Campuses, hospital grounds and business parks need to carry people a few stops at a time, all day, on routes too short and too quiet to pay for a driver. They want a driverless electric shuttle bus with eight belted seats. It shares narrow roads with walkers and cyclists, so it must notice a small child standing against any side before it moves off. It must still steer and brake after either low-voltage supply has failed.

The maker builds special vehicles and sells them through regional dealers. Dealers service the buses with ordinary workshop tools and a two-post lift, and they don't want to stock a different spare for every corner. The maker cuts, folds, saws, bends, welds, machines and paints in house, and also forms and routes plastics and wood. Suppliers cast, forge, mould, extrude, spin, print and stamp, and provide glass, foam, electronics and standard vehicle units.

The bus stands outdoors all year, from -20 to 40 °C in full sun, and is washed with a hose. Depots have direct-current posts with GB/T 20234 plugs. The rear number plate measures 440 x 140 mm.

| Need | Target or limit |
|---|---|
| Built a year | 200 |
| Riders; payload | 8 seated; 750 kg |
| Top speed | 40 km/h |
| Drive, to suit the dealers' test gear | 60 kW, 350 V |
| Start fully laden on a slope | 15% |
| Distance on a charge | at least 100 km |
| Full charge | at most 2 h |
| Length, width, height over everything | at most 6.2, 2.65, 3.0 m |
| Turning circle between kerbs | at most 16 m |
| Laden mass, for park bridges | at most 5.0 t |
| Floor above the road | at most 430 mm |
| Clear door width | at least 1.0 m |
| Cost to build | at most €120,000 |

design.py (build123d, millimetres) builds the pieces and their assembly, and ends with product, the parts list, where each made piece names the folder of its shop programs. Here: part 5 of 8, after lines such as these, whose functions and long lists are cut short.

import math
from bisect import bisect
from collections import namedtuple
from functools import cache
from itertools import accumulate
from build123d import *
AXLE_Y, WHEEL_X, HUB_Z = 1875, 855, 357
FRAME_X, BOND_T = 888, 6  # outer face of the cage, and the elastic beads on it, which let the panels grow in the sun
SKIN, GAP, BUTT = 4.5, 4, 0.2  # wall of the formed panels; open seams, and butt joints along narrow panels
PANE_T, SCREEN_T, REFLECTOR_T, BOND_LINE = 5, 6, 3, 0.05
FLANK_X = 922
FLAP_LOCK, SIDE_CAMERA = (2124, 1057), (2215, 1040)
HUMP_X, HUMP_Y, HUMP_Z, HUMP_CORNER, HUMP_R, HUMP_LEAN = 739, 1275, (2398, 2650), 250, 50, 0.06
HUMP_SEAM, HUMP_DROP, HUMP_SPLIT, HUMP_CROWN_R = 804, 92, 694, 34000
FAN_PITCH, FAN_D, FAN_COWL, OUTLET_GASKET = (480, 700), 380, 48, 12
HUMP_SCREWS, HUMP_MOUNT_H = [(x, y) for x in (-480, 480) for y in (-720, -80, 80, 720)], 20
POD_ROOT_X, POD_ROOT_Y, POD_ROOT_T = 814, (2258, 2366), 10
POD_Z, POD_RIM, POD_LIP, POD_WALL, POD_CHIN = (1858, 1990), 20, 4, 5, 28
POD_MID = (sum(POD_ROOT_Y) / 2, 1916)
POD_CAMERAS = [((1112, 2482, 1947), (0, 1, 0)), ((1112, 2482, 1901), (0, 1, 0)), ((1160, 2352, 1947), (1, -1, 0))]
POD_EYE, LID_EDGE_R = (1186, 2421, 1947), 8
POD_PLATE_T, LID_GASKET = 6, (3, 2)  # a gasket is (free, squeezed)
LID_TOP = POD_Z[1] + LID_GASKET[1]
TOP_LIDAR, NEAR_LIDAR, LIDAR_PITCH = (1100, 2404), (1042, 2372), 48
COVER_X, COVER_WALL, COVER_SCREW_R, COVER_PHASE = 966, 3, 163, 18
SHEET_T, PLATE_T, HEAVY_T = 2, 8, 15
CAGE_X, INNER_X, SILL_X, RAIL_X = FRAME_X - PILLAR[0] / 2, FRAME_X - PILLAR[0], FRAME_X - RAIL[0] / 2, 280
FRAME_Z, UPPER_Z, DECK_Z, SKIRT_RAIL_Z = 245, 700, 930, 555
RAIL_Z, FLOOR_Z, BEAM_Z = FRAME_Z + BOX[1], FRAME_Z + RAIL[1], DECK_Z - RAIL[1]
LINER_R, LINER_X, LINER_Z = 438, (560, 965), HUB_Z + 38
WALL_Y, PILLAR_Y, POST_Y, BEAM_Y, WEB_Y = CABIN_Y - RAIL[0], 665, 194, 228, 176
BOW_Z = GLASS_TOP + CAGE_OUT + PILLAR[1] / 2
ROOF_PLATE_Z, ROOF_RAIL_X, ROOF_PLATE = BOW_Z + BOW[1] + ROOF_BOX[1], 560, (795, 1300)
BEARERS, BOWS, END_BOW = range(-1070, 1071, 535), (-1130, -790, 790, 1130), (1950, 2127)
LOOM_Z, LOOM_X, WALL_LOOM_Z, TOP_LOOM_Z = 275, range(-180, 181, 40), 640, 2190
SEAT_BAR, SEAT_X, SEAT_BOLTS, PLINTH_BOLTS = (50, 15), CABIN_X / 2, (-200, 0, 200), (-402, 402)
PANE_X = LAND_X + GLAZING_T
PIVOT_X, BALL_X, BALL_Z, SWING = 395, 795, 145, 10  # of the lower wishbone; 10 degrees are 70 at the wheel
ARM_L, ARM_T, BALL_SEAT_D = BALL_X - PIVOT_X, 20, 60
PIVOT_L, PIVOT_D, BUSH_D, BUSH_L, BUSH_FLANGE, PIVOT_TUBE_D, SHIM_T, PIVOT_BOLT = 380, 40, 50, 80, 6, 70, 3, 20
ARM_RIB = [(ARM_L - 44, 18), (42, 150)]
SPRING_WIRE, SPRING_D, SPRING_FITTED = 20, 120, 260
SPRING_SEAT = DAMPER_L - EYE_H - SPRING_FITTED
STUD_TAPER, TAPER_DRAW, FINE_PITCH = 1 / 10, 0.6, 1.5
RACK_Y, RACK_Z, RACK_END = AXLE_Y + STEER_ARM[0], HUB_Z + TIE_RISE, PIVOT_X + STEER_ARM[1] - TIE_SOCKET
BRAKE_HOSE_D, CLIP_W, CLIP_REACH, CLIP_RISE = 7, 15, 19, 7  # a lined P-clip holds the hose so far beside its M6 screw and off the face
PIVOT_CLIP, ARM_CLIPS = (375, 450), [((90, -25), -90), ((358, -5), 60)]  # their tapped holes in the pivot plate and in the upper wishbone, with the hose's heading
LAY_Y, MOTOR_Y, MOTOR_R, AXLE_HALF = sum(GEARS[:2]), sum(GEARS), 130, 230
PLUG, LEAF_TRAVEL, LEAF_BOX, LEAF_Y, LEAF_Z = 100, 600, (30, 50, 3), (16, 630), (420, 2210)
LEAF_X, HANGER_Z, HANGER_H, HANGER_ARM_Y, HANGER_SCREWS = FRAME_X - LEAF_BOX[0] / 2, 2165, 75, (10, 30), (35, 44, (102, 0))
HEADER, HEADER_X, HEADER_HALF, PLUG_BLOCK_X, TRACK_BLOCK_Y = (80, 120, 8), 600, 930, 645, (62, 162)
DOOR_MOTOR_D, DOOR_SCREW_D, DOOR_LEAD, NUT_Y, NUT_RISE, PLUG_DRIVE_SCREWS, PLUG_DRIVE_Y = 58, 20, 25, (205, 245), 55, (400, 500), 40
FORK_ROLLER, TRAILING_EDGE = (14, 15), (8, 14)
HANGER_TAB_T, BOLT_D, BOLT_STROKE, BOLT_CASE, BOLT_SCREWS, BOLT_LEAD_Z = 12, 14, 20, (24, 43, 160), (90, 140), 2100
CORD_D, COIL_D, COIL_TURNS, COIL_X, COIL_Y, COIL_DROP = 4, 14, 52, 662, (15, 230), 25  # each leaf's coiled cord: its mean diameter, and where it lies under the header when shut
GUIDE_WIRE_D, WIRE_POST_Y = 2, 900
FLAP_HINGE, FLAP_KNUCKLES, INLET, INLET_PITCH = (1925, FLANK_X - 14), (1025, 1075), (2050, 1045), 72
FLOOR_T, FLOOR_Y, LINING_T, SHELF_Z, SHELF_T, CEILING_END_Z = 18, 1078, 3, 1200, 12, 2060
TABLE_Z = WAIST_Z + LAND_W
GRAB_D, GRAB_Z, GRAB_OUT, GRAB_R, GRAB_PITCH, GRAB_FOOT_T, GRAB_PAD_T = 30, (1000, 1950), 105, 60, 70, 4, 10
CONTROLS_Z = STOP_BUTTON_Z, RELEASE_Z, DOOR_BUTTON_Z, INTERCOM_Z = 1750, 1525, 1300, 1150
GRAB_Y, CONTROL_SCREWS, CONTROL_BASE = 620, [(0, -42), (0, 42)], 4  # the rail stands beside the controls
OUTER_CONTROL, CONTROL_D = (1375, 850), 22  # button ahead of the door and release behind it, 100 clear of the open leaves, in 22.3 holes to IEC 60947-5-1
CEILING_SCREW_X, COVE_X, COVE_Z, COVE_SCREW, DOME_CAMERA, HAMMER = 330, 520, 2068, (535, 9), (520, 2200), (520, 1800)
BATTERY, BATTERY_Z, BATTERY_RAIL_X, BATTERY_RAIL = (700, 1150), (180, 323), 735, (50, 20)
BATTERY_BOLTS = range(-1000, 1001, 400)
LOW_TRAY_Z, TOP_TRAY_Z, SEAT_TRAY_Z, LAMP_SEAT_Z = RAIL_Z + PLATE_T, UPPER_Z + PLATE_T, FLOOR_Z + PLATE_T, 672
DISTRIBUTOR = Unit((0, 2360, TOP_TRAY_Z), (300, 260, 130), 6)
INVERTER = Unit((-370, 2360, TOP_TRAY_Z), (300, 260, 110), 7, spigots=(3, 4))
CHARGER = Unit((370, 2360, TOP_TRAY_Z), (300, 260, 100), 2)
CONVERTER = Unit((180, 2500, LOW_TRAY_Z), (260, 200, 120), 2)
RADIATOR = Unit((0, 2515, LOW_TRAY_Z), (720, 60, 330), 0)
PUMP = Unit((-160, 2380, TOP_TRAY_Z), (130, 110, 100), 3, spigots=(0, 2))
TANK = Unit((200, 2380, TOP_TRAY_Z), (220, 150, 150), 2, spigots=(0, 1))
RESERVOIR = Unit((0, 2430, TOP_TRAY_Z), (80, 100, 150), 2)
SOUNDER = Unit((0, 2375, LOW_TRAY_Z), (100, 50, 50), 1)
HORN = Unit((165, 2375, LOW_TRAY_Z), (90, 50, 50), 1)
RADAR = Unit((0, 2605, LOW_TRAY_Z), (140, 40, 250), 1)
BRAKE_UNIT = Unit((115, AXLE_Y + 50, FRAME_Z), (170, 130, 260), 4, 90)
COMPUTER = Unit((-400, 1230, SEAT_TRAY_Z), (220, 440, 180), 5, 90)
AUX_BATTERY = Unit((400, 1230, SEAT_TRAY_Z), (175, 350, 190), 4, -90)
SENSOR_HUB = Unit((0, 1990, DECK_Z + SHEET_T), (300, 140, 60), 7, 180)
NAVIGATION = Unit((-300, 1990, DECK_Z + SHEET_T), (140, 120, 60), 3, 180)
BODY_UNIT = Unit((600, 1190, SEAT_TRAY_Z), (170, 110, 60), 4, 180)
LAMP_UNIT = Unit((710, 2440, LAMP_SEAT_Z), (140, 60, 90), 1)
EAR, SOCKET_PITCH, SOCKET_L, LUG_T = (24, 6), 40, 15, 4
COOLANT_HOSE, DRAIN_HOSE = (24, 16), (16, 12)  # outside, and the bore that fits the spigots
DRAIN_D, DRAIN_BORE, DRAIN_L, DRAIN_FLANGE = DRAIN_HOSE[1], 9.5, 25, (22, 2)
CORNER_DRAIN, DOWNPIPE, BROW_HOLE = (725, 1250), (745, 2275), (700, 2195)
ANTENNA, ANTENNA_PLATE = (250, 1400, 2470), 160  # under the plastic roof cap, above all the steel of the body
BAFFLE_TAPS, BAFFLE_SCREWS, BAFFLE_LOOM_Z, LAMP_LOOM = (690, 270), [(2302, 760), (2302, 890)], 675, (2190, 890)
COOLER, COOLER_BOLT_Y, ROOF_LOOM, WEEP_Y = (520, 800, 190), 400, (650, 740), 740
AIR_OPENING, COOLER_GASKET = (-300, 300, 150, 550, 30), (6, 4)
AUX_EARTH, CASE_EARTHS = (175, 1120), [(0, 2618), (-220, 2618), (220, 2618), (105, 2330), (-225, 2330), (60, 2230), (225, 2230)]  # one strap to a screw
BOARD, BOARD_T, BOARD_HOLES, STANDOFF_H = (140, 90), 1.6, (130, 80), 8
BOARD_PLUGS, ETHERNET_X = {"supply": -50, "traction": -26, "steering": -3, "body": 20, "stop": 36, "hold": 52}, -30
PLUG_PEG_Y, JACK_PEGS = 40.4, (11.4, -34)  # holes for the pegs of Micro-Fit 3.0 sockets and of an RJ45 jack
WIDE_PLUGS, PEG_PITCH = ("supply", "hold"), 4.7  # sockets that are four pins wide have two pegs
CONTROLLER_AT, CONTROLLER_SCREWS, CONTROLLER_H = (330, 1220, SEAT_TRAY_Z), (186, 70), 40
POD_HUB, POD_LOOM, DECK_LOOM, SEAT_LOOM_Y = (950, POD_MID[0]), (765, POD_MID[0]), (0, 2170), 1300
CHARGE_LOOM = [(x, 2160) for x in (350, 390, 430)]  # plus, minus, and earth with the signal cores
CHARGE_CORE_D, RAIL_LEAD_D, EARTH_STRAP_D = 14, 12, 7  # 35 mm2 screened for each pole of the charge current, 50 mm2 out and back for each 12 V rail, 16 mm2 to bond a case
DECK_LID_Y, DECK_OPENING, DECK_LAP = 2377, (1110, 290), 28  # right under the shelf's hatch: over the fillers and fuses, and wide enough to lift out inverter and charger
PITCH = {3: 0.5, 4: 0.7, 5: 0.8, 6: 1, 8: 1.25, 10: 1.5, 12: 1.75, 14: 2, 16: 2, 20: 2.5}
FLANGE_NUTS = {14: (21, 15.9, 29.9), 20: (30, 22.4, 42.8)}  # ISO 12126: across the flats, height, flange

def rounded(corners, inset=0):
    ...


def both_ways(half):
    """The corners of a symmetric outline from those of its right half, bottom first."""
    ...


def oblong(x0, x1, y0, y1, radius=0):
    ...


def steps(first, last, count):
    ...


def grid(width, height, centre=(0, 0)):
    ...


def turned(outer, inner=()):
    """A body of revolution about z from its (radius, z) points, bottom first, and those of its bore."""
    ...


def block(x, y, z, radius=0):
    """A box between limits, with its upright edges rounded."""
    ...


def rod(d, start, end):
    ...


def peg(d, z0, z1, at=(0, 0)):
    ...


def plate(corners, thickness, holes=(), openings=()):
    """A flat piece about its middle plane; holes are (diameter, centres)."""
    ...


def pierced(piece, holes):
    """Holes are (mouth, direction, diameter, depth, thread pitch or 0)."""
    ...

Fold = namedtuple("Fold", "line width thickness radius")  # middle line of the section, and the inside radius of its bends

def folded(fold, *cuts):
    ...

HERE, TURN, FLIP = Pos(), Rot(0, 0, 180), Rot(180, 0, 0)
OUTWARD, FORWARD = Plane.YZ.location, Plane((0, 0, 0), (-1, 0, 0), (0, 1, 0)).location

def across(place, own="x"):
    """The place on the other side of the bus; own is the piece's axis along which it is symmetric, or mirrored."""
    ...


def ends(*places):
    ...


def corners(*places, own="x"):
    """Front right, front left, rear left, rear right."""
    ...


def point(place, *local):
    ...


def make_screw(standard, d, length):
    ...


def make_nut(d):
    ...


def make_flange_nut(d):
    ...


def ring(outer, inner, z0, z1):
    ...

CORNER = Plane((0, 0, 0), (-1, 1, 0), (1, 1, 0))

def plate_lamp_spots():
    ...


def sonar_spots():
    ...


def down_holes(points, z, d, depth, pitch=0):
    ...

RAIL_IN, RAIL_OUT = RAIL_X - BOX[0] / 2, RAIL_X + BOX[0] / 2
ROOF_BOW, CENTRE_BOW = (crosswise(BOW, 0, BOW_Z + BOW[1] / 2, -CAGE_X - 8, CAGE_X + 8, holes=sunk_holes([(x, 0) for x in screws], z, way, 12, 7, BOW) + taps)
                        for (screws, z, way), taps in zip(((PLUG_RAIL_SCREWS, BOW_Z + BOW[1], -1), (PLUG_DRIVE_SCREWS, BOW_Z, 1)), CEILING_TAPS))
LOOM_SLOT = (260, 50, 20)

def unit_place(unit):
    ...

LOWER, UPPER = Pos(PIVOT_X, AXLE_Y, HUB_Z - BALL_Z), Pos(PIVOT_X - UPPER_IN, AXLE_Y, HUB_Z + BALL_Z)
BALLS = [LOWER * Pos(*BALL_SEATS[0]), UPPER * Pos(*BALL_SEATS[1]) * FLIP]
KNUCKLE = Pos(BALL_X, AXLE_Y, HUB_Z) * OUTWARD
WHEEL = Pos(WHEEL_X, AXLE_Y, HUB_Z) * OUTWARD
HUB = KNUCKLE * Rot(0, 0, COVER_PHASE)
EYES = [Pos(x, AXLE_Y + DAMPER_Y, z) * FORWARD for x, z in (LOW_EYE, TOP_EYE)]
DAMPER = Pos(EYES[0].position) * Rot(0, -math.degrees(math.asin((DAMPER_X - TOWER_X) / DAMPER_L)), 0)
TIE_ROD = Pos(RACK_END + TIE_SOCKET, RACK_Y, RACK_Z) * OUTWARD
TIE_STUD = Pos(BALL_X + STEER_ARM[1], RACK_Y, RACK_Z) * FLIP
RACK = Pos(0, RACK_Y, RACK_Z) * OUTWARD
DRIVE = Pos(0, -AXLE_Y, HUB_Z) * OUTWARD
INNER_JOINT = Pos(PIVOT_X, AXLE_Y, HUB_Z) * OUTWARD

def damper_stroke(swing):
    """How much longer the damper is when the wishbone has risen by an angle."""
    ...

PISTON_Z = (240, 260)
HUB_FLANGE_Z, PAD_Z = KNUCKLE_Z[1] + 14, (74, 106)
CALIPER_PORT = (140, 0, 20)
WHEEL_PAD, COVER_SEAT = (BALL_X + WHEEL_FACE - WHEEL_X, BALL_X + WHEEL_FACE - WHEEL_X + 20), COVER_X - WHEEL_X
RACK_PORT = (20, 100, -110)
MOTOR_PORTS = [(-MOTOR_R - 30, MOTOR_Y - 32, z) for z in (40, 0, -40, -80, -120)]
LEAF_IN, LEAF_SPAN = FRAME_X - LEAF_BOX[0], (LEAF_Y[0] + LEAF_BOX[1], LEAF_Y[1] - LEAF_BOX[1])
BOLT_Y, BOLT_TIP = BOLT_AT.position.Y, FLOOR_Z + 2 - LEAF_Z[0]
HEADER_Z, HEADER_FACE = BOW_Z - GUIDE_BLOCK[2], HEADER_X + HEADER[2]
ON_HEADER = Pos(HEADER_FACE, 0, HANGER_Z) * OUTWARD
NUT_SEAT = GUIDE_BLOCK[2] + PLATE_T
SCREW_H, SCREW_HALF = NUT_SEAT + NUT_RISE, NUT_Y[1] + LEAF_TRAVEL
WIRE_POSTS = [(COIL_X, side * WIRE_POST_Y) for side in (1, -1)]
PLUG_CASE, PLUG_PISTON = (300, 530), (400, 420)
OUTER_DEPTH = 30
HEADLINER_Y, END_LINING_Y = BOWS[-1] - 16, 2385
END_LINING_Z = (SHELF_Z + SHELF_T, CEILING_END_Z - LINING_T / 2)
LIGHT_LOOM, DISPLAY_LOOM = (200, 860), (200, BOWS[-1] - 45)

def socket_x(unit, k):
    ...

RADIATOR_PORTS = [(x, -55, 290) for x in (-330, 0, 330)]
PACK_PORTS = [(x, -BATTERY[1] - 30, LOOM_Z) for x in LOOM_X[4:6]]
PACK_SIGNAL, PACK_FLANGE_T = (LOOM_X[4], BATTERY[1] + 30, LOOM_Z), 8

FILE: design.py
DISCONNECT, DISCONNECT_PINS = Pos(400, -BATTERY[1], 222) * TURN * FORWARD, [(-22, 0), (22, 0)]


def make_traction_battery():
    half, reach = BATTERY
    with BuildPart() as part:
        add([block((-half, half), (-reach, reach), BATTERY_Z, 40), block((-BATTERY_RAIL_X - 25, BATTERY_RAIL_X + 25), (60 - reach, reach - 60), (RAIL_Z - PACK_FLANGE_T, RAIL_Z), 20)])
        add([block((60 - half, half - 60), (y - 60, y + 60), (BATTERY_Z[0], BATTERY_Z[0] + 5), 20) for y in steps(-960, 960, 8)], mode=Mode.SUBTRACT)
        add([rod(32, (x, 0, z), (x, y, z)) for x, y, z in [*PACK_PORTS, PACK_SIGNAL]])
        add([DISCONNECT * peg(14, -32, 0, at) for at in DISCONNECT_PINS], mode=Mode.SUBTRACT)
        with Locations(*((side * BATTERY_RAIL_X, y) for side in (-1, 1) for y in BATTERY_BOLTS)):
            Hole(13.5 / 2)
    return part.part


def make_service_disconnect():
    with BuildPart() as part:
        add([block((-50, 50), (-35, 35), (0, 35), 8), block((-45, 45), (-8, 8), (0, 70)), *(peg(14, -30, 0, at) for at in DISCONNECT_PINS)])
        add(block((-33, 33), (-8, 8), (35, 58)), mode=Mode.SUBTRACT)
    return part.part


def make_earth_lug():
    with BuildPart() as part:
        add([peg(18, 0, LUG_T), block((0, 14), (-6, 6), (0, LUG_T)), block((13, 30), (-6, 6), (0, 12))])
        Hole(8.4 / 2)
    return part.part


COOLER_PORT, COOLER_Z = (COOLER[0] + 20, ROOF_LOOM[1], 80), ROOF_PLATE_Z + SHEET_T
HUMP_SCREW_Z = HUMP_Z[1] - HUMP_SCREWS[0][0] ** 2 / (2 * HUMP_CROWN_R)
COOLER_BOSS = round(HUMP_SCREW_Z - SKIN - HUMP_MOUNT_H - COOLER_Z + 0.3, 1)


def make_air_conditioner():
    half, reach, height = COOLER
    with BuildPart() as part:
        add([block((-half, half), (-reach, reach), (0, height), 40), block((-ROOF_RAIL_X - 25, ROOF_RAIL_X + 25), (-600, 600), (0, EAR[1]), 20)])
        add([*(end * rod(28, (0, *COOLER_PORT[1:]), COOLER_PORT) for end in ends(HERE)), *(peg(30, height, COOLER_BOSS, at) for at in HUMP_SCREWS)])
        add([Pos(*at) * ring(FAN_D + 30, FAN_D, height, height + FAN_COWL) for at in grid(*FAN_PITCH)])
        add([Pos(*at) * ring(FAN_D, 120, height - 30, height) for at in grid(*FAN_PITCH)], mode=Mode.SUBTRACT)
        add([block((-340, 340), (-590, 590), (0, COOLER_GASKET[1])), *(peg(6, COOLER_BOSS - 20, COOLER_BOSS, at) for at in HUMP_SCREWS)], mode=Mode.SUBTRACT)
        with GridLocations(2 * ROOF_RAIL_X, 2 * COOLER_BOLT_Y, 2, 2):
            Hole(11 / 2)
    return part.part


def make_cooler_gasket():
    with BuildPart() as part:
        extrude(rounded(oblong(*AIR_OPENING), -25) - rounded(oblong(*AIR_OPENING), -2), amount=COOLER_GASKET[0] / 2, both=True)
    return part.part


def make_outlet_gasket():
    """It seals a fan's cowl to the lid, so that no hot air returns to the intakes."""
    return ring(FAN_D + 30, FAN_D, -OUTLET_GASKET / 2, OUTLET_GASKET / 2)


def make_hump_mount():
    return pierced(turned([(3, -18), (3, 0), (12.5, 0), (12.5, HUMP_MOUNT_H)]), down_holes([(0, 0)], HUMP_MOUNT_H, 6, 8))


def make_sealing_washer():
    return ring(19, 6, 0, 2)


# ---- The master controller: a board under a folded hood, open at both ends for its plugs
HOOD_X, HOOD_W = BOARD[0] / 2 + 8, BOARD[1] + 10
HOOD = Fold(both_ways([(CONTROLLER_SCREWS[0] / 2 + 11, 1.5 * SHEET_T), (HOOD_X, 1.5 * SHEET_T), (HOOD_X, CONTROLLER_H)]), HOOD_W, SHEET_T, 2)


def make_controller_board():
    with BuildPart() as part:
        with BuildSketch():
            RectangleRounded(*BOARD, 3)
            with GridLocations(*BOARD_HOLES, 2, 2):
                Circle(3.2 / 2, mode=Mode.SUBTRACT)
            for plug, x in BOARD_PLUGS.items():
                with Locations((x, PLUG_PEG_Y)), GridLocations(PEG_PITCH, 0, 2 if plug in WIDE_PLUGS else 1, 1):
                    Circle(3 / 2, mode=Mode.SUBTRACT)
            with Locations((ETHERNET_X, JACK_PEGS[1])), GridLocations(JACK_PEGS[0], 0, 2, 1):
                Circle(3.25 / 2, mode=Mode.SUBTRACT)
        extrude(amount=BOARD_T)
    return part.part


def make_controller_base():
    half = HOOD.line[0][0]
    return plate(oblong(-half, half, -HOOD_W / 2, HOOD_W / 2, 3), SHEET_T, [(6.6, grid(*CONTROLLER_SCREWS)), (4.2, grid(*BOARD_HOLES))])


def make_controller_hood():
    return folded(HOOD, *(rod(6.6, (x, 0, y), (x, 10, y)) for x, y in grid(*CONTROLLER_SCREWS)))


def make_standoff():
    return ring(4.2, 3, 0, STANDOFF_H)


# ======== Lists of the product
PIECES, PLACED, USED, ALSO_AS = {}, {}, {}, {}
BODY_PAINT, TRIM_GREY, CABIN_WHITE, SEAT_TAUPE = "#b4b2c0 paint", "dark grey paint", "#d9d8d0 plastic", "#7a6a60 plastic"
STEEL = {"material": "structural steel S355", "finish": TRIM_GREY}
SHEET = {"material": "steel DC01", "finish": TRIM_GREY}
ALLOY = {"material": "aluminium 6063-T6", "finish": TRIM_GREY}
STAINLESS = {"material": "stainless steel 304", "finish": "stainless steel"}
BODY = {"material": "ASA", "finish": BODY_PAINT}
LENS = {"material": "PC", "finish": "#c6c4d2 plastic"}
HOUSING = {"material": "PC-ABS", "finish": "#4a4c50 plastic"}
CAST = {"material": "aluminium A356", "finish": BODY_PAINT}
IRON = {"material": "ductile iron", "finish": "black paint"}
LINING = {"material": "ABS V0", "finish": CABIN_WHITE}
DARK_LINING = {"material": "ABS V0", "finish": "#4a4c50 plastic"}
UPHOLSTERY = {"material": "foam", "finish": SEAT_TAUPE}
FOAM = {"material": "foam", "finish": "black plastic"}
PLYWOOD = {"material": "plywood", "finish": "#8d8884 paint"}


def bought(name, grams, finish="aluminium", material="aluminium", threads=()):
    return {"bought": name, "grams": grams, "finish": finish, "material": material, **({"threads": list(threads)} if threads else {})}


def steel_part(name, grams, threads=(), finish="zinc steel"):
    return bought(name, grams, finish, "steel", threads)


def plastic_part(name, grams, threads=(), finish="black plastic"):
    return bought(name, grams, finish, "ABS", threads)


def rubber_part(name, grams, threads=()):
    return bought(name, grams, "black rubber", "rubber", threads)


def glass(name, grams):
    return bought(name, grams, "#a5a3b4 plastic", "glass")


def adhesive(where, grams):
    return rubber_part(f"polyurethane adhesive bead, {where}", grams)


def sealant(where, grams):
    return {**adhesive(where, grams), "finish": BODY_PAINT}


def tapped(d, centres, z0, z1, pitch=None):
    return [{"male": False, "d": d, "pitch": pitch or PITCH[d], "from": [*at, z0], "to": [*at, z1]} for at in centres]


def male(d, z0, z1, pitch=None):
    return [{"male": True, "d": d, "pitch": pitch or PITCH[d], "from": [0, 0, z0], "to": [0, 0, z1]}]


def fit(name, piece, places, kind):
    PIECES[name] = kind if "bought" in kind else {"folder": name.lower().replace(" ", "_"), **kind}
    PLACED[name] = {}
    for use, its_places in {name: places, **ALSO_AS.get(name, {})}.items():
        copies = {f"{name}-{k}": (place, place * piece) for k, place in enumerate(its_places, len(PLACED[name]) + 1)}
        PLACED[name].update(copies)
        USED[use] = list(copies)
    return [shape for _, shape in PLACED[name].values()]


def screws(name, standard, d, length, places):
    return fit(name, make_screw(standard, d, length), places, {"bought": f"{standard} {'M' * (standard != 'TAPPING')}{d}x{length}"})


def nuts(name, d, places):
    return fit(name, make_nut(d), places, {"bought": f"ISO7040 M{d}"})


def stud_nuts(name, stud, balls):
    d = stud.thread
    kind = steel_part(f"flange lock nut ISO 12126 M{d} x {FINE_PITCH}", round(d ** 3 / 85), tapped(d, [(0, 0)], 0, FLANGE_NUTS[d][1], FINE_PITCH))
    return fit(name, make_flange_nut(d), [ball * Pos(0, 0, stud.rise + stud.grip) for ball in balls], kind)


def behind(places, grip):
    """Where the nuts of screws stand."""
    return [place * Pos(0, 0, -grip) * FLIP for place in places]


def facing(at, way):
    return Plane(at, Vector(0, 0, 1).cross(Vector(way)), way).location


def each(*names, share=(0, 1)):
    """The copies of pieces; share (k, n) takes the k-th of n equal runs of each, such as those of one corner."""
    k, n = share
    return [copy for name in names for copies in [USED.get(name, [name])] for copy in copies[k * len(copies) // n:(k + 1) * len(copies) // n]]


def placed(copy):
    return PLACED[copy.rsplit("-", 1)[0]][copy]


@cache
def box_of(copy):
    return placed(copy)[1].bounding_box(optimal=False)


def seams(name, *others):
    """Each copy is welded to every copy of the others that it meets."""
    def meet(a, b):
        return all(low < high + 0.05 for low, high in zip((*a.min, *b.min), (*b.max, *a.max)))
    return [[a, b, "weld"] for a in each(name) for b in each(*others) if meet(box_of(a), box_of(b))]


def joined(how, base, *names):
    """Each copy is joined to the nearest copy of the base."""
    bases = each(*base) if isinstance(base, tuple) else each(base)
    return [[copy, min(bases, key=lambda b: (box_of(b).center() - box_of(copy).center()).length), how] for copy in each(*names)]


def way_in(copy, moves):
    """Moves are given for the front right, and mirrored for the copy's own corner."""
    sx, sy = (-1 if v < -1 else 1 for v in tuple(box_of(copy).center())[:2])
    return [[sx * x, sy * y, z] for x, y, z in moves]


def put(names, *moves, share=(0, 1)):
    return [{"put": [copy], "path": way_in(copy, moves)} for copy in each(*names.split(", "), share=share)]


def put_unit(names, *moves, share=(0, 1)):
    copies = each(*names.split(", "), share=share)
    return [{"put": copies, "path": way_in(copies[0], moves)}]


def driven(names, travel, *further, share=(0, 1)):
    """Screws, nuts, bushes and the like go in along their own axes; further moves lead on to the outside."""
    lots = {}
    for copy in each(*names.split(", "), share=share):
        path = [[round(v * travel, 3) + 0 for v in Plane(placed(copy)[0]).z_dir], *way_in(copy, further)]
        lots.setdefault((copy.rsplit("-", 1)[0], str(path)), {"put": [], "path": path})["put"].append(copy)
    return list(lots.values())


def applied(names, share=(0, 1)):
    return [{"put": [copy], "in_place": "poured"} for copy in each(*names.split(", "), share=share)]


def group(name, moves, *stages):
    listed = [step for stage in stages for step in stage]
    return [{"group": name, "steps": listed}, {"put": [f"@{name}"], "path": way_in(listed[0]["put"][0], moves)}]


def cable(d, colour, *route, signs=(1, 1), on="frame", to="frame", slack=()):
    """Straight from corner to corner, and round each on a wide bend. Slack lists the bodies that its last bends move with."""
    route = [Vector(signs[0] * x, signs[1] * y, z) for x, y, z in route]
    runs = [b - a for a, b in zip(route, route[1:])]
    room = [run.length / (1.05 if k in (0, len(runs) - 1) else 2.05) for k, run in enumerate(runs)]
    ways = [run.normalized() for run in runs]
    through = [(on, route[0], ways[0])]
    for k, corner in enumerate(route[1:-1]):
        leg = min(4.2 * d, *room[k:k + 2])
        body = [*[on] * (len(runs) - 1 - len(slack)), *slack][k]
        through += [(body, corner - ways[k] * leg, ways[k]), (body, corner + ways[k + 1] * leg, ways[k + 1])]
    through.append((to, route[-1], ways[-1]))
    return laid(d, colour, through)


def laid(d, colour, through):
    return {"d": d, "finish": f"{colour} plastic", "through": [[body, [round(v, 1) for v in at], [round(v, 3) for v in way]] for body, at, way in through]}


def in_one(*runs):
    """One cable from runs that move with different bodies."""
    return {**runs[0], "through": [spot for run in runs for spot in run["through"]]}


def out_of(unit, k, reach=40):
    """The start of a cable at a unit's socket."""
    return [point(unit_place(unit), socket_x(unit, k), -unit.size[1] / 2 - SOCKET_L * (1 + (k in unit.spigots)) - out, unit.size[2] / 2) for out in (0, reach)]


def into(unit, k, reach=40):
    return out_of(unit, k, reach)[::-1]


def onward(route, *legs):
    """Carries a route on; each leg sets some of x, y and z."""
    for leg in legs:
        route = [*route, tuple(leg.get(axis, was) for axis, was in zip("xyz", route[-1]))]
    return route


def flipped(route, sx, sy):
    return [(sx * x, sy * y, z) for x, y, z in route]


CORNERS = {"front right": (1, 1), "front left": (-1, 1), "rear left": (-1, -1), "rear right": (1, -1)}
KNUCKLES = ["Knuckle-1", "Knuckle mirrored-1", "Knuckle-2", "Knuckle mirrored-2"]
LEAVES = {"front leaf": 1, "rear leaf": -1}
AT_REAR, UP, DOWN, OUT, IN, END_ON, THROUGH = (-1, -1), (0, 0, 300), (0, 0, -160), (300, 0, 0), (-300, 0, 0), (0, 400, 0), (1900, 0, 0)


def from_board(plug):
    x, y, z = CONTROLLER_AT
    return onward([(x + BOARD_PLUGS[plug], y + BOARD[1] / 2, z + SHEET_T + STANDOFF_H + 3)], {"y": SEAT_LOOM_Y})


def under_floor(x, side, end_x):
    """From one cross beam to the other, between the battery and the sill."""
    return {"x": x, "y": 1230}, {"x": side}, {"y": -1230}, {"x": end_x}


def up_pillar(z, shift=0):
    return {"z": WALL_LOOM_Z}, {"x": CAGE_X + shift}, {"y": PILLAR_Y - 15}, {"z": z}


def from_aux(side, lane, x, socket=2):
    """From an auxiliary battery's fuse block, forward under the floor."""
    return onward(flipped(out_of(AUX_BATTERY, socket, 60), side, -1), {"x": side * 110, "y": -SEAT_LOOM_Y, "z": 430}, {"z": LOOM_Z}, {"y": -1215}, {"x": side * lane}, {"y": 1215}, {"x": x})


def earth_straps():
    """Each high-voltage case has its own, to a screw of its own; a converter's is also its rail's return. Each auxiliary battery's goes to the tray beside it, in the dry bay."""
    low = {"z": LOW_TRAY_Z + 6}
    starts = [
        *([point(unit_place(unit), 0, unit.size[1] / 2, 20)] for unit in (DISTRIBUTOR, INVERTER, CHARGER)),
        [(60, AXLE_Y + MOTOR_R, HUB_Z + MOTOR_Y + 10)],
        onward([(LOOM_X[-2], BATTERY[1], LOOM_Z)], {"y": 1560}, {"x": 238}, {"y": 2170}, {"z": 380})]
    returns = [onward([(x + 150, CONVERTER.at[1] - CONVERTER.size[1] / 2, 410)], {"y": y}, low, {"x": x + 30}) for x, y in CASE_EARTHS[3:5]]
    x, y = AUX_EARTH
    minus = onward(out_of(AUX_BATTERY, 3)[:1], {"x": x - 75}, {"y": y, "z": 425}, {"z": SEAT_TRAY_Z + 6}, {"x": x - 30})
    return [*(cable(EARTH_STRAP_D, "green", *onward(start, {"y": y}, {"x": x + 70}, low, {"x": x + 30}), signs=AT_REAR) for start, (x, y) in zip(starts, CASE_EARTHS[:3] + CASE_EARTHS[5:])),
            *(cable(RAIL_LEAD_D, "green", *route, signs=AT_REAR) for route in returns),
            *(cable(RAIL_LEAD_D, "green", *minus, signs=(side, -1)) for side in (1, -1))]


def power_cables():
    drop, gap = {"z": LOOM_Z}, AXLE_Y + 215
    motor = [[(-z, AXLE_Y - x + out, HUB_Z + y) for out in (reach, 0)] for (x, y, z), reach in zip(MOTOR_PORTS, (80, 100, 120, 135, 115))]
    cooler = [(COOLER_PORT[0], ROOF_LOOM[1], COOLER_Z + COOLER_PORT[2])]
    # Each converter's lead runs beside a pole of the pack, and crosses over the thin leads to a grommet of its own in the cross beam
    to_own_hole = [{"y": 1680}, {"x": LOOM_X[6], "y": 1600, "z": LOOM_Z + 25}, {"x": LOOM_X[7], "y": 1500, **drop}, {"y": SEAT_LOOM_Y + RAIL_LEAD_D}]
    return [
        *(cable(16, "orange", *onward(out_of(DISTRIBUTOR, k)[:1], {"y": gap}, drop, {"y": -PACK_PORTS[0][1]}), signs=AT_REAR) for k in (2, 3)),
        *(cable(14, "orange", *((x, y, z + pole) for x, y, z in out_of(DISTRIBUTOR, 0, 70) + into(INVERTER, 6, 70)), signs=AT_REAR) for pole in (-7, 7)),
        *(cable(14, "orange", *onward(out_of(INVERTER, k)[:1], {"y": motor[k][0][1]}, {"z": motor[k][0][2]}), *motor[k], signs=AT_REAR) for k in range(3)),
        *(cable(CHARGE_CORE_D, "orange", *((x, y, z + pole * CHARGE_CORE_D / 2) for x, y, z in out_of(DISTRIBUTOR, 5, 70) + into(CHARGER, 0, 70)), signs=AT_REAR) for pole in (-1, 1)),
        *(cable(CHARGE_CORE_D, "orange", *onward(out_of(CHARGER, 1, 15), {"x": x, "y": y, "z": 800}, {"z": INLET[1] + up}, {"x": 690 + aside}, {"y": INLET[0] + aside}, {"x": INNER_X - 50}), signs=AT_REAR)
          for (x, y), (aside, up) in zip(CHARGE_LOOM, ((-12, 15), (16, 0), (-8, -15)))),
        *(cable(8, "orange", *onward(out_of(DISTRIBUTOR, 1), {"z": 420}), *flipped(into(CONVERTER, 0), side, 1), signs=AT_REAR) for side in (1, -1)),
        cable(8, "orange", *onward(out_of(DISTRIBUTOR, 4)[:1], {"y": gap}, drop, {"y": SEAT_LOOM_Y}, {"z": WALL_LOOM_Z}, {"x": FRAME_X}, {"x": CAGE_X, "y": 760}, *up_pillar(TOP_LOOM_Z)[2:],
                                  {"y": ROOF_LOOM[1]}, {"x": ROOF_LOOM[0]}, {"z": cooler[0][2]}), *cooler, signs=AT_REAR),
        *(cable(RAIL_LEAD_D, "red", *onward(out_of(CONVERTER, 1), {"x": 40, "y": 2180}, drop, *to_own_hole, {"z": into(AUX_BATTERY, 1)[0][2]}), *into(AUX_BATTERY, 1), signs=(side, -1)) for side in (1, -1)),
        cable(12, "red", *onward(from_aux(1, 768, -80), {"y": SEAT_LOOM_Y}, {"z": 420}), *into(COMPUTER, 1, 70)),
        cable(12, "red", *onward(from_aux(-1, 768, -60, 0), {"y": SEAT_LOOM_Y}, {"z": into(COMPUTER, 4)[0][2]}), *into(COMPUTER, 4)),
        *(cable(10, "red", *onward(from_aux(side, 820, side * LOOM_X[-2]), {"y": 1560}, {"x": side * 240}, {"y": into(BRAKE_UNIT, 0)[0][1]}), *flipped(into(BRAKE_UNIT, 0), side, 1)) for side in (1, -1)),
        *(cable(8, "red", *onward(from_aux(side, 768, -side * LOOM_X[5], 0), {"y": DECK_LOOM[1]}, {"z": into(SENSOR_HUB, 0)[0][2]}), *into(SENSOR_HUB, k)) for side, k in ((-1, 5), (1, 6))),
        *(cable(8, "red", *onward(flipped(out_of(AUX_BATTERY, 0, 60), side, 1), {"x": side * LOOM_X[6], "y": SEAT_LOOM_Y, "z": 420}, drop, {"y": DECK_LOOM[1]}, {"z": into(SENSOR_HUB, 0)[0][2]}), *into(SENSOR_HUB, k), signs=AT_REAR)
          for side, k in ((-1, 5), (1, 6))),
        *(cable(5, "red", *onward(from_board("supply"), {"x": side * 100}, drop, *under_floor(side * 100, side * 780, side * 120), {"y": -SEAT_LOOM_Y}, {"z": 420}), *flipped(into(AUX_BATTERY, 2, 60), side, -1)) for side in (1, -1)),
        cable(7, "red", *onward(from_aux(-1, 768, 40), {"y": SEAT_LOOM_Y}, {"z": 450}, {"x": into(BODY_UNIT, 3)[0][0]}), *into(BODY_UNIT, 3)),
        *(cable(8, "red", *onward([point(RACK, RACK_PORT[0], RACK_PORT[1] - 5, RACK_PORT[2])], {"x": -205 + 5 * side}, {"y": RACK_Y + 62, "z": RACK_Z}, drop, {"y": 1570 + 5 * side}, {"x": x}, *under_floor(x, side * 780, side * 40), {"y": -SEAT_LOOM_Y}, {"z": 420}),
                *flipped(into(AUX_BATTERY, 2, 60), side, -1)) for side, x in zip((-1, 1), LOOM_X[3:5]))]


def leaf_cord(leaf, side):
    """A heat-set coiled cord for a leaf's sensitive edges and shoot bolt, from the door motor's plug along the header's edge.
    It is tied to the header at one end of its coil and to the hanger's foot at the other; between them every turn slides free on the guide wire."""
    z, tail, edge = HEADER_Z - COIL_DROP, COIL_X - side * COIL_D / 2, HEADER_X + HEADER[0] + CORD_D * (3 + side) / 2
    start, length = side * COIL_Y[0], COIL_Y[1] - COIL_Y[0]
    on_header = onward([point(ON_HEADER, SCREW_HALF + 120 - 5 * side, DOOR_MOTOR_D / 2, SCREW_H)], {"z": HEADER_Z - HEADER[2] - CORD_D / 2}, {"x": edge, "y": HEADER_HALF},
                       {"y": -2 * start}, {"x": tail}, {"y": start}, {"z": z})
    on_leaf = onward([(tail, COIL_Y[1], z)], {"z": HANGER_Z + HANGER_H / 2 + CORD_D / 2}, {"x": HEADER_FACE + NUT_SEAT - PLATE_T / 2, "y": NUT_Y[0]}, {"y": LEAF_Y[0] / 2},
                     {"x": LEAF_IN + 3, "z": LEAF_Z[1] - CORD_D / 2})
    coil = Plane((COIL_X, start, z), (-side, 0, 0), (0, side, 0)) * Helix(length / COIL_TURNS, length, COIL_D / 2, lefthand=True)
    return in_one(cable(CORD_D, "black", *on_header, on="door header", to=leaf, slack=[leaf]),
                  laid(CORD_D, "black", [(leaf, coil @ t, coil % t) for t in steps(0, 1, 4 * COIL_TURNS)[1:-1]]),
                  cable(CORD_D, "black", *on_leaf, signs=(1, side), on=leaf, to=leaf))

def signal_cables():
    drop, hub_z = {"z": LOOM_Z}, into(SENSOR_HUB, 0)[0][2]
    to_deck = [{"y": DECK_LOOM[1]}, {"z": hub_z}]
    past_lid = [{"z": hub_z + 60}, {"x": 680, "y": 2190, "z": hub_z}, {"x": 200}]
    to_ceiling = [{"y": ROOF_LOOM[1]}, {"x": INNER_X - 11}, {"z": BOW_Z + 70}, {"y": 860}, {"x": 700, "z": BOW_Z + 20}]
    to_actuator = [*to_ceiling[:3], {"x": 700, "z": BOW_Z + 28}, {"x": 230}, {"y": PLUG_DRIVE_Y}, {"x": PLUG_CASE[0]}]
    backup, door, cabin = onward(out_of(COMPUTER, 2, 30), {"y": SEAT_LOOM_Y, "z": 420}), out_of(BODY_UNIT, 1), out_of(BODY_UNIT, 0)
    motor = point(ON_HEADER, SCREW_HALF + 170, 0, SCREW_H)
    control = onward([(FLANK_X - OUTER_DEPTH + 10, OUTER_CONTROL[0] - CONTROL_D / 2, OUTER_CONTROL[1])], {"y": SEAT_LOOM_Y})
    pod_hub = [(1030, 2335, 1895), *onward([(POD_HUB[0] + 70, POD_HUB[1], 1880)], {"x": POD_HUB[0] + 30})]
    backs = [(Vector(at) - Vector(way).normalized() * depth, -Vector(way).normalized()) for at, way, depth in (
        *((*camera, 24) for camera in POD_CAMERAS), (POD_EYE, (1, 0, 0), 18), ((*NEAR_LIDAR, POD_Z[0]), (0, 0, -1), 0), ((*TOP_LIDAR, LID_TOP), (0, 0, 1), 0))]
    cables = [
        cable(5, "blue", *out_of(COMPUTER, 0, 100), *onward([(CONTROLLER_AT[0] + ETHERNET_X, 1130, from_board("body")[0][2] + 6)], {"y": CONTROLLER_AT[1] - BOARD[1] / 2})),
        cable(7, "blue", *onward(out_of(COMPUTER, 3)[:1], {"x": LOOM_X[5]}, {"y": SEAT_LOOM_Y, "z": 400}, drop, *to_deck), *into(SENSOR_HUB, 3)),
        cable(7, "blue", *onward(out_of(COMPUTER, 2)[:1], {"x": -110}, {"y": SEAT_LOOM_Y, "z": 400}, drop, *under_floor(-110, -795, 55), {"y": -DECK_LOOM[1]}, {"z": hub_z}), *flipped(into(SENSOR_HUB, 3), -1, -1)),
        cable(5, "black", *out_of(NAVIGATION, 1, 70), *into(SENSOR_HUB, 3, 60)),
        *(cable(4, "black", *onward(out_of(unit, 0, 20), {"z": 600}, {"x": 110}, *to_deck), *into(SENSOR_HUB, 2), signs=signs) for unit, signs in ((HORN, (1, 1)), (SOUNDER, (1, 1)), (SOUNDER, AT_REAR))),
        *(cable(3, "black", *onward([tuple(p - n * 18), tuple(p - n * 40)], {"y": 2660}, {"x": 90, "y": 2300}, *to_deck), *into(SENSOR_HUB, 4), signs=AT_REAR) for p, n in plate_lamp_spots()),
        cable(4, "black", *onward(out_of(RADAR, 0, 14), {"z": BAFFLE_LOOM_Z - 60}, {"y": 2585, "z": BAFFLE_LOOM_Z}, *to_deck), *into(SENSOR_HUB, 1)),
        *(cable(5, colour, *onward(from_board(plug), {"x": PACK_SIGNAL[0]}, drop), PACK_SIGNAL) for plug, colour in (("traction", "black"), ("stop", "yellow"))),
        cable(6, "black", *onward(out_of(INVERTER, 5, 80), {"x": 170}, {"z": HUB_Z + MOTOR_Y}, {"y": AXLE_Y + 150}, {"x": RAIL_X}, {"y": AXLE_Y}, {"x": AXLE_HALF}), signs=AT_REAR),
        cable(5, "black", *onward(out_of(INVERTER, 5, 25), {"z": 850}, {"x": into(CHARGER, 0)[0][0]}), *into(CHARGER, 0, 25), signs=AT_REAR),
        cable(5, "black", *onward(from_board("traction"), {"x": 110}, drop, *under_floor(110, 795, 64), {"y": -2185}, {"z": 600}, {"x": 360}, {"y": -2160, "z": 730}), *flipped(into(INVERTER, 5, 55), -1, -1)),
        *(cable(5, colour, *onward(start, {"x": side * x}, drop, {"y": 1540}, {"x": side * 235}, {"y": into(BRAKE_UNIT, 1)[0][1]}), *flipped(into(BRAKE_UNIT, 1), side, 1))
          for side in (1, -1) for start, colour, x in ((from_board("traction"), "black", 95), (from_board("hold"), "yellow", 100), (backup, "blue", 105))),
        *(cable(5, colour, *onward(start, {"x": 60 + shift}, drop, {"y": 1600}, {"x": -185}, {"y": RACK_Y + 62}, {"z": RACK_Z}, {"y": RACK_Y + RACK_PORT[0] + shift, "z": RACK_Z + RACK_PORT[1] + 9}, {"x": RACK_PORT[2]}))
          for start, colour, shift in ((from_board("steering"), "black", 3), (backup, "blue", -3))),
        *(cable(4, colour, *from_board(plug), *into(BODY_UNIT, 2)) for plug, colour in (("body", "black"), ("hold", "yellow"))),
        cable(4, "black", *onward(door, *up_pillar(0)[:2], {"z": 740}), *control[::-1]),
        cable(5, "red", *onward(flipped(onward(control, {"x": CAGE_X, "y": 760, "z": WALL_LOOM_Z}, *up_pillar(TOP_LOOM_Z)[2:], *to_ceiling[:3], {"x": 760}), 1, -1), {"y": ROOF_LOOM[1]}, *to_actuator[3:])),
        cable(4, "yellow", *onward(from_board("stop"), *up_pillar(STOP_BUTTON_Z, 8)[:3], {"z": 900}, {"y": PILLAR_Y, "z": STOP_BUTTON_Z}, {"x": INNER_X + 6})),
        *(cable(4, "black", *onward(start, *up_pillar(z, 4)[:3], {"z": 900}, {"y": PILLAR_Y, "z": z}, {"x": INNER_X + 6})) for start, z in ((door, DOOR_BUTTON_Z), (cabin, INTERCOM_Z))),
        cable(5, "black", *onward(door, *up_pillar(TOP_LOOM_Z), *to_ceiling[:4], {"x": motor[0] + PLUG, "y": BOWS[-1] - 25, "z": BOW_Z + 20}, {"x": motor[0], "z": HANGER_Z}), motor,
              to="door header", slack=["door header"]),  # it hangs from the roof bow, with slack for the plug's stroke
        cable(4, "black", *onward(door, *up_pillar(TOP_LOOM_Z, 5), *to_ceiling[:3], {"x": 700, "z": BOW_Z + 20}, {"x": 250}, {"y": PLUG_DRIVE_Y}, {"x": PLUG_CASE[0]})),
        cable(5, "red", *onward([(INNER_X + 6, PILLAR_Y, RELEASE_Z)], {"x": CAGE_X}, {"z": TOP_LOOM_Z}, *to_actuator)),
        cable(4, "black", *onward(cabin, *up_pillar(TOP_LOOM_Z), *to_ceiling[:3], {"x": ROOF_LOOM[0]}, {"z": COOLER_Z + COOLER_PORT[2]}, {"x": COOLER_PORT[0]})),
        *(leaf_cord(leaf, side) for leaf, side in LEAVES.items()),
        cable(GUIDE_WIRE_D, "grey", *((x, y, HEADER_Z - COIL_DROP + (COIL_D - CORD_D - GUIDE_WIRE_D) / 2) for x, y in WIRE_POSTS), on="door header", to="door header"),
        *(cable(3, "black", *onward([(LEAF_IN - 2, LEAF_Y[1] - TRAILING_EDGE[1], TABLE_Z + 2)], {"y": LEAF_Y[0] / 2}, {"x": LEAF_IN + 3}), signs=(1, side), on=leaf, to=leaf) for leaf, side in LEAVES.items()),
        *(cable(3, "black", *onward([(LEAF_IN + 3, LEAF_Y[0] / 2, BOLT_LEAD_Z)], {"x": LEAF_IN - 15}, {"y": BOLT_Y}, {"x": LEAF_X + 7}, {"z": LEAF_Z[0] + BOLT_CASE[2]}), signs=(1, side), on=leaf, to=leaf)
          for leaf, side in LEAVES.items()),
        *(cable(4, "black", *onward(cabin, *up_pillar(TOP_LOOM_Z, shift), *to_ceiling, {"x": x, "y": y}, {"z": BOW_Z - LINING_T})) for shift, (x, y) in ((-4, LIGHT_LOOM), (-8, DISPLAY_LOOM)))]
    for signs in CORNERS.values():
        cables += [cable(3, "black", tuple(back), tuple(back + way * 35), *pod_hub, signs=signs) for back, way in backs[:6 if signs[1] > 0 else 5]]
        cables.append(cable(8, "black", *onward([(POD_HUB[0] - 30, POD_MID[0], 1885)], {"x": 880}, {"x": 840, "z": POD_MID[1]}, {"x": POD_LOOM[0]}, *past_lid), *into(SENSOR_HUB, 0, 50), signs=signs))
        cables.append(cable(5, "black", *onward(out_of(LAMP_UNIT, 0), {"z": LAMP_LOOM[1]}, {"y": LAMP_LOOM[0]}, {"x": 160}, {"x": 90, "y": DECK_LOOM[1]}, {"z": hub_z}), *into(SENSOR_HUB, 4), signs=signs))
        if signs[1] > 0:
            cables.append(cable(4, "black", *onward([(FLANK_X - 14, *SIDE_CAMERA)], {"x": POD_LOOM[0]}, *past_lid[1:]), *into(SENSOR_HUB, 1), signs=signs))
            aerial = onward([(*ANTENNA[:2], ANTENNA[2] - 14)], {"z": 2400}, {"x": 400, "y": 1900, "z": 2220}, {"y": 2000}, {"x": POD_LOOM[0], "y": POD_LOOM[1] - 8, "z": 2110}, *past_lid)
            cables.append(cable(5, "black", *flipped(aerial, *signs), *into(NAVIGATION, 1 - signs[0], 70)))
            cables.append(cable(4, "black", *onward([(*DOME_CAMERA, END_LINING_Z[1])], {"z": 2095}, {"x": POD_LOOM[0] - 7, "y": POD_LOOM[1]}, *past_lid), *into(SENSOR_HUB, 0, 70), signs=signs))
        else:
            cables += [cable(4, "black", *onward([tuple(p - n * 22), tuple(p - n * 60)], {"x": 500, "y": 2460}, {"x": 100, "y": 2300}, *to_deck), *into(SENSOR_HUB, 5), signs=signs) for p, n in sonar_spots()]
    return cables


def in_clip(clip, along):
    """A point on the line of the hose that a clip holds."""
    return point(clip, along, -CLIP_REACH, CLIP_RISE)


def brake_hose(feed, corner, signs):
    """Only three clips hold it. It bows free from the pivot plate's to the upper wishbone's inner one, and hangs in a loop from the outer one, beside the kingpin, to the caliper."""
    fixed = Pos(0, AXLE_Y + PIVOT_L / 2 + SHIM_T) * Plane.XZ.location * Pos(*PIVOT_CLIP)
    inner, outer = (UPPER * Pos(*at, -ARM_T / 2) * Rot(0, 0, heading) * FLIP for at, heading in ARM_CLIPS)
    x, y, z = point(KNUCKLE, *CALIPER_PORT)
    on_frame = [(RAIL_OUT - 10, y, 430), in_clip(fixed, -30), in_clip(fixed, CLIP_W / 2)]
    on_arm = [point(inner, -135, -8, 32), in_clip(inner, -40), in_clip(inner, 37), in_clip(outer, -76), in_clip(outer, CLIP_W / 2)]
    loop = [(x - 80, y + 10, z + 55), (x - 55, y, z), (x, y, z)]
    return in_one(cable(BRAKE_HOSE_D, "black", *feed, *flipped(on_frame, *signs)),
                  *(cable(BRAKE_HOSE_D, "black", *run, signs=signs, on=body, to=body) for run, body in ((on_arm, f"{corner} upper arm"), (loop, f"{corner} knuckle"))))


def hoses():
    drop = {"z": LOOM_Z}
    belly = [{"z": 218}, {"y": 1260}, {"x": 790}, {"y": -1260}, {"x": 220}, {"y": -2185}]
    hose, drain = COOLANT_HOSE[0], DRAIN_HOSE[0]
    downpipe = onward([(*CORNER_DRAIN, COOLER_Z - SHEET_T - DRAIN_L)], {"z": 2295}, {"x": BROW_HOLE[0], "y": 1850, "z": BROW_HOLE[1] + 2}, {"y": 2050, "z": BROW_HOLE[1] - 2},
                      {"x": DOWNPIPE[0], "y": DOWNPIPE[1], "z": 2150}, {"z": 830}, {"x": 600, "y": 2380, "z": 560}, {"z": FRAME_Z - 30})
    left_port, fan_plug, right_port = ([point(unit_place(RADIATOR), x, y - out, z) for out in (0, 300)] for x, y, z in RADIATOR_PORTS)
    inlet, outlet = ([point(DRIVE, x - out, y, z) for out in (85, 0)] for x, y, z in MOTOR_PORTS[3:])
    front, back = out_of(BRAKE_UNIT, 3, 40), onward(flipped(out_of(BRAKE_UNIT, 2, 28), -1, 1), drop, {"y": 1590}, {"x": LOOM_X[0]}, *under_floor(LOOM_X[0], -808, LOOM_X[1]), {"y": -1590})
    feeds = [front, onward(front, {"z": 430}, {"y": AXLE_Y + 168}, {"x": -240}), *(onward(back, {"x": side * 240}, {"y": -AXLE_Y - 110}, {"z": 430}) for side in (-1, 1))]
    return [
        *(brake_hose(feed, corner, signs) for feed, (corner, signs) in zip(feeds, CORNERS.items())),
        cable(hose, "black", *onward(right_port, {"z": into(TANK, 1)[0][2]}), *into(TANK, 1, 140)),
        cable(hose, "black", *out_of(TANK, 0, 75), *into(PUMP, 2, 95)),
        *(cable(10, "black", *onward(out_of(RESERVOIR, 1, 35), {"z": 730}, {"y": 2195}, {"x": 50, "y": 2100, "z": 700}, {"x": BRAKE_UNIT.at[0], "y": BRAKE_UNIT.at[1], "z": 660}, {"z": FRAME_Z + BRAKE_UNIT.size[2] + 75}), signs=(side, 1))
          for side in (1, -1)),
        *(cable(drain, "black", *downpipe, signs=signs) for signs in CORNERS.values()),
        cable(5, "black", *onward(out_of(PUMP, 1, 60), {"x": -40, "y": DECK_LOOM[1]}, {"z": 962}), *into(SENSOR_HUB, 2)),
        cable(5, "black", *onward(fan_plug[:1], {"y": DECK_LOOM[1]}, {"z": 962}), *into(SENSOR_HUB, 2)),
        cable(hose, "black", *onward(flipped(out_of(PUMP, 0, 80), -1, 1), {"x": 220, "y": 2185}, *belly, {"z": 450}, {"x": -340, "y": -2150}, {"z": into(INVERTER, 4)[0][2]}), *flipped(into(INVERTER, 4), 1, -1)[1:], signs=(-1, 1)),
        cable(hose, "black", *onward(flipped(out_of(INVERTER, 3, 50), -1, -1), {"z": 590}, {"x": 60}), *inlet),
        cable(hose, "black", *onward(left_port, {"x": 220, "y": 2185}, *belly, {"z": 490}, {"x": 0}), *outlet)]


def leads_through(cables, place):
    """Diameter and centre of each cable that passes a level cable entry."""
    plane, level, leads = Plane(place), place.position.Z + 1, set()
    for run in cables:
        for (_, start, out), (_, end, on) in zip(run["through"], run["through"][1:]):
            if (start[2] > level) != (end[2] > level):
                line = Edge.make_spline([Vector(start), Vector(end)], [Vector(out), Vector(on)])
                at = plane.to_local_coords(min((line @ t for t in steps(0, 1, 60)), key=lambda p: abs(p.Z - level)))
                if abs(at.X) < LOOM_SLOT[0] / 2 and abs(at.Y) < LOOM_SLOT[1] / 2:
                    leads.add((run["d"] - 0.3, (round(at.X), round(at.Y))))
    return sorted(leads, reverse=True)


def running_gear(k, corner, sx, sy):
    """Bodies, joints, loops, stops and the spring of one corner."""
    def at(place, *local):
        x, y, z = point(place, *(local or (0, 0, 0)))
        return [sx * x, sy * y, z]

    def own(*names):
        return each(*names, share=(k, 4))

    def joint(name, kind, on, place, axis, moves=None, **more):
        return {"name": f"{corner} {name}", "type": kind, "on": on if on in ("frame", "rack") else f"{corner} {on}", "moves": f"{corner} {moves or name}", "at": at(place), "axis": axis, **more}

    def loop(first, second, place, **more):
        return {"between": [name if name == "frame" else f"{corner} {name}" for name in (first, second)], "at": at(place), **more}

    def way(place, *local):
        return [b - a for a, b in zip(at(place), at(place, *local))]
    stroke, pivot, axle = [round(damper_stroke(swing), 2) for swing in (SWING, -SWING)], [0, -sx, 0], [-1, 0, 0]
    bodies = {
        "lower arm": own("Lower wishbone", "Arm rib", "Arm lug", "Bar lug", "Drop link", "Bar bush", "Link bolt", "Link nut") + each("Pivot tube", "Pivot bush", "Ball joint", "Damper bolt", "Damper nut", share=(2 * k, 8)),
        "upper arm": own("Upper wishbone") + each("Pivot tube", "Pivot bush", "Ball joint", share=(2 * k + 1, 8)),
        "knuckle": [KNUCKLES[k]] + own("Ball stud", "Ball nut", "Tie stud", "Tie nut", "Hub bearing", "Caliper", "Knuckle screw"),
        "wheel": own("Hub", "Brake disc", "Wheel", "Tyre", "Wheel bolt", "Wheel cover", "Cover screw"),
        "tie rod": own("Tie rod"), "damper": own("Damper tube", "Road spring"), "damper rod": own("Damper rod", "Damper cap")}
    joints = [
        joint("suspension", "hinge", "frame", LOWER, pivot, "lower arm", range=[-SWING, SWING]),
        joint("upper arm", "hinge", "frame", UPPER, pivot),
        joint("knuckle", "ball", "lower arm", BALLS[0], [0, 0, 1]),
        joint("wheel", "hinge", "knuckle", HUB * Pos(0, 0, HUB_FLANGE_Z), axle),
        joint("tie rod", "ball", "rack" if sy > 0 else "frame", TIE_ROD, [sx, 0, 0]),
        joint("damper", "hinge", "lower arm", EYES[0], pivot),
        joint("damper rod", "slide", "damper", DAMPER * Pos(0, 0, PISTON_Z[1]), way(DAMPER, 0, 0, 1), range=stroke)]
    loops = [loop("upper arm", "knuckle", BALLS[1], type="ball"), loop("tie rod", "knuckle", TIE_STUD, type="ball"), loop("damper rod", "frame", EYES[1], axis=pivot)]
    if sy < 0:
        cages = each("Joint cage", share=(k - 2, 2))
        bodies["wheel"] += each("Outer joint", "Hub nut", share=(k - 2, 2))
        bodies |= {"output": ["Right output-1" if sx > 0 else "Left output-1", f"Inner joint-{k - 1}"], "inner cage": cages[:1], "half-shaft": [f"Half shaft-{k - 1}"], "outer cage": cages[1:]}
        joints += [joint("output", "hinge", "frame", INNER_JOINT * Pos(0, 0, AXLE_HALF - PIVOT_X - 8), axle), joint("inner cage", "hinge", "output", INNER_JOINT, way(HUB, 1, 0, 0)),
                   joint("half-shaft", "hinge", "inner cage", INNER_JOINT, way(HUB, 0, 1, 0)), joint("outer cage", "hinge", "half-shaft", HUB, way(HUB, 0, 1, 0))]
        loops += [loop("outer cage", "wheel", HUB * Pos(pin), axis=way(HUB, 1, 0, 0)) for pin in (-37, 37)]
    return {"bodies": [(f"{corner} {name}", copies) for name, copies in bodies.items()], "joints": joints, "loops": loops,
            "stops": [{"joint": f"{corner} suspension", "at": swing, "between": own("Damper rod", "Damper tube")} for swing in (-SWING, SWING)],
            "springs": [{"copy": f"Road spring-{k + 1}", "from": [f"{corner} damper", at(DAMPER, 0, 0, SPRING_SEAT)], "to": [f"{corner} damper rod", at(DAMPER, 0, 0, SPRING_SEAT + SPRING_FITTED)]}]}


def corner_order(k, corner):
    own, lower, upper, shaft = (k, 4), (2 * k, 8), (2 * k + 1, 8), (k - 2, 2)
    along = Plane(DAMPER).z_dir * 420

    def pivot(share):
        return driven("Pivot bush", 100, share=share) + put("Pivot shaft", END_ON, share=share)
    return [
        *group(f"{corner} upper arm", [(600, 0, 0)], put("Upper wishbone", UP, share=own), put("Pivot tube", IN, share=upper), pivot(upper), put_unit("Ball joint, Ball stud", UP, share=upper)),
        *put("Pivot shim", (700, 0, 0), share=upper), *driven("Pivot bolt", 55, share=upper),
        *put_unit("Tie rod, Tie socket, Tie stud", (700, 0, 0), share=own),
        *group(f"{corner} damper", [tuple(-along * 1.2)], put_unit("Damper tube, Damper rod", UP, share=own), put("Road spring, Damper cap", tuple(along), share=own)),
        *put(KNUCKLES[k], (0, 0, -58), OUT),
        *group(f"{corner} lower arm", [DOWN], put("Lower wishbone", UP, share=own), put("Pivot tube", IN, share=lower), put("Arm lug, Bar lug", UP, share=own), put("Arm rib", DOWN, share=own),
               pivot(lower), put_unit("Drop link, Bar bush", UP, share=own), driven("Link bolt, Link nut", 85, UP, share=own), put_unit("Ball joint, Ball stud", DOWN, share=lower)),
        *put("Pivot shim", DOWN, share=lower), *driven("Pivot bolt", 55, share=lower), *driven("Damper bolt", 125, (0, 0, -60), (500, 0, -60), share=upper), *driven("Damper bolt", 125, OUT, share=lower),
        *driven("Damper nut", 160, (500, 0, -60), share=own), *driven("Ball nut", 28, (0, 200, 0), OUT, share=own), *driven("Tie nut", 28, share=own),
        *(put_unit("Half shaft, Inner joint, Outer joint, Joint cage", (700, 0, 0), share=shaft) if k > 1 else []),
        *put_unit("Hub bearing, Hub", OUT, share=own), *put("Brake disc", OUT, share=own), *put("Caliper", (0, 110, 0), OUT, share=own), *driven("Knuckle screw", 45, (-55, 0, 0), (0, 300, 0), (400, 0, 0), share=own)]


if __name__ == "__main__":
    RIGHT, LEFT = ends(OUTWARD)
    NOSE, TAIL = ends(FORWARD)
    PLAIN, MIRRORED = ends(CORNER.location), ends(across(CORNER.location))
    PANE = OUTWARD * Pos(0, 0, PANE_X + PANE_T / 2)
    SIDE_WALL = OUTWARD * Pos(0, 0, INNER_X - LINING_T / 2)
    BOND = OUTWARD * Pos(0, 0, FRAME_X + BOND_T / 2)
    DECK_LID = Pos(0, DECK_LID_Y, DECK_Z + 1.5 * SHEET_T + LID_GASKET[1])
    POD_ROOT = OUTWARD * Pos(0, 0, POD_ROOT_X - POD_PLATE_T)
    LID = Pos(0, 0, LID_TOP - POD_RIM / 2)
    COVER = WHEEL * Pos(0, 0, COVER_SEAT) * Rot(0, 0, COVER_PHASE)
    SHAFT = INNER_JOINT * Rot(0, 0, COVER_PHASE)
    AXLE_PLATE = Pos(0, AXLE_Y, FRAME_Z - PLATE_T / 2)
    SEAT = Pos(SEAT_X) * OUTWARD
    CEILING = Pos(0, 0, BOW_Z - LINING_T)
    GRAB = Pos(INNER_X - GRAB_PAD_T - GRAB_FOOT_T, GRAB_Y) * FORWARD
    RIB = LOWER * Plane((*ARM_RIB[0], -ARM_T / 2), Vector(ARM_RIB[1]) - Vector(ARM_RIB[0]), y_dir=(0, 0, 1)).location
    COVE_AT = Pos(0, HEADLINER_Y / 2) * Plane.XZ.location
    LOCK = LEFT * Pos(*FLAP_LOCK, FLANK_X + SKIN / 2)
    CONTROLLER = Pos(*CONTROLLER_AT)
    LINERS = corners(Pos(sum(LINER_X) / 2, AXLE_Y, LINER_Z) * OUTWARD, own="z")
    CABLES = [*power_cables(), *earth_straps(), *signal_cables(), *hoses()]
    seat_entries, deck_entries = ends(Pos(0, SEAT_LOOM_Y, SEAT_TRAY_Z)), ends(Pos(*DECK_LOOM, DECK_Z + SHEET_T))
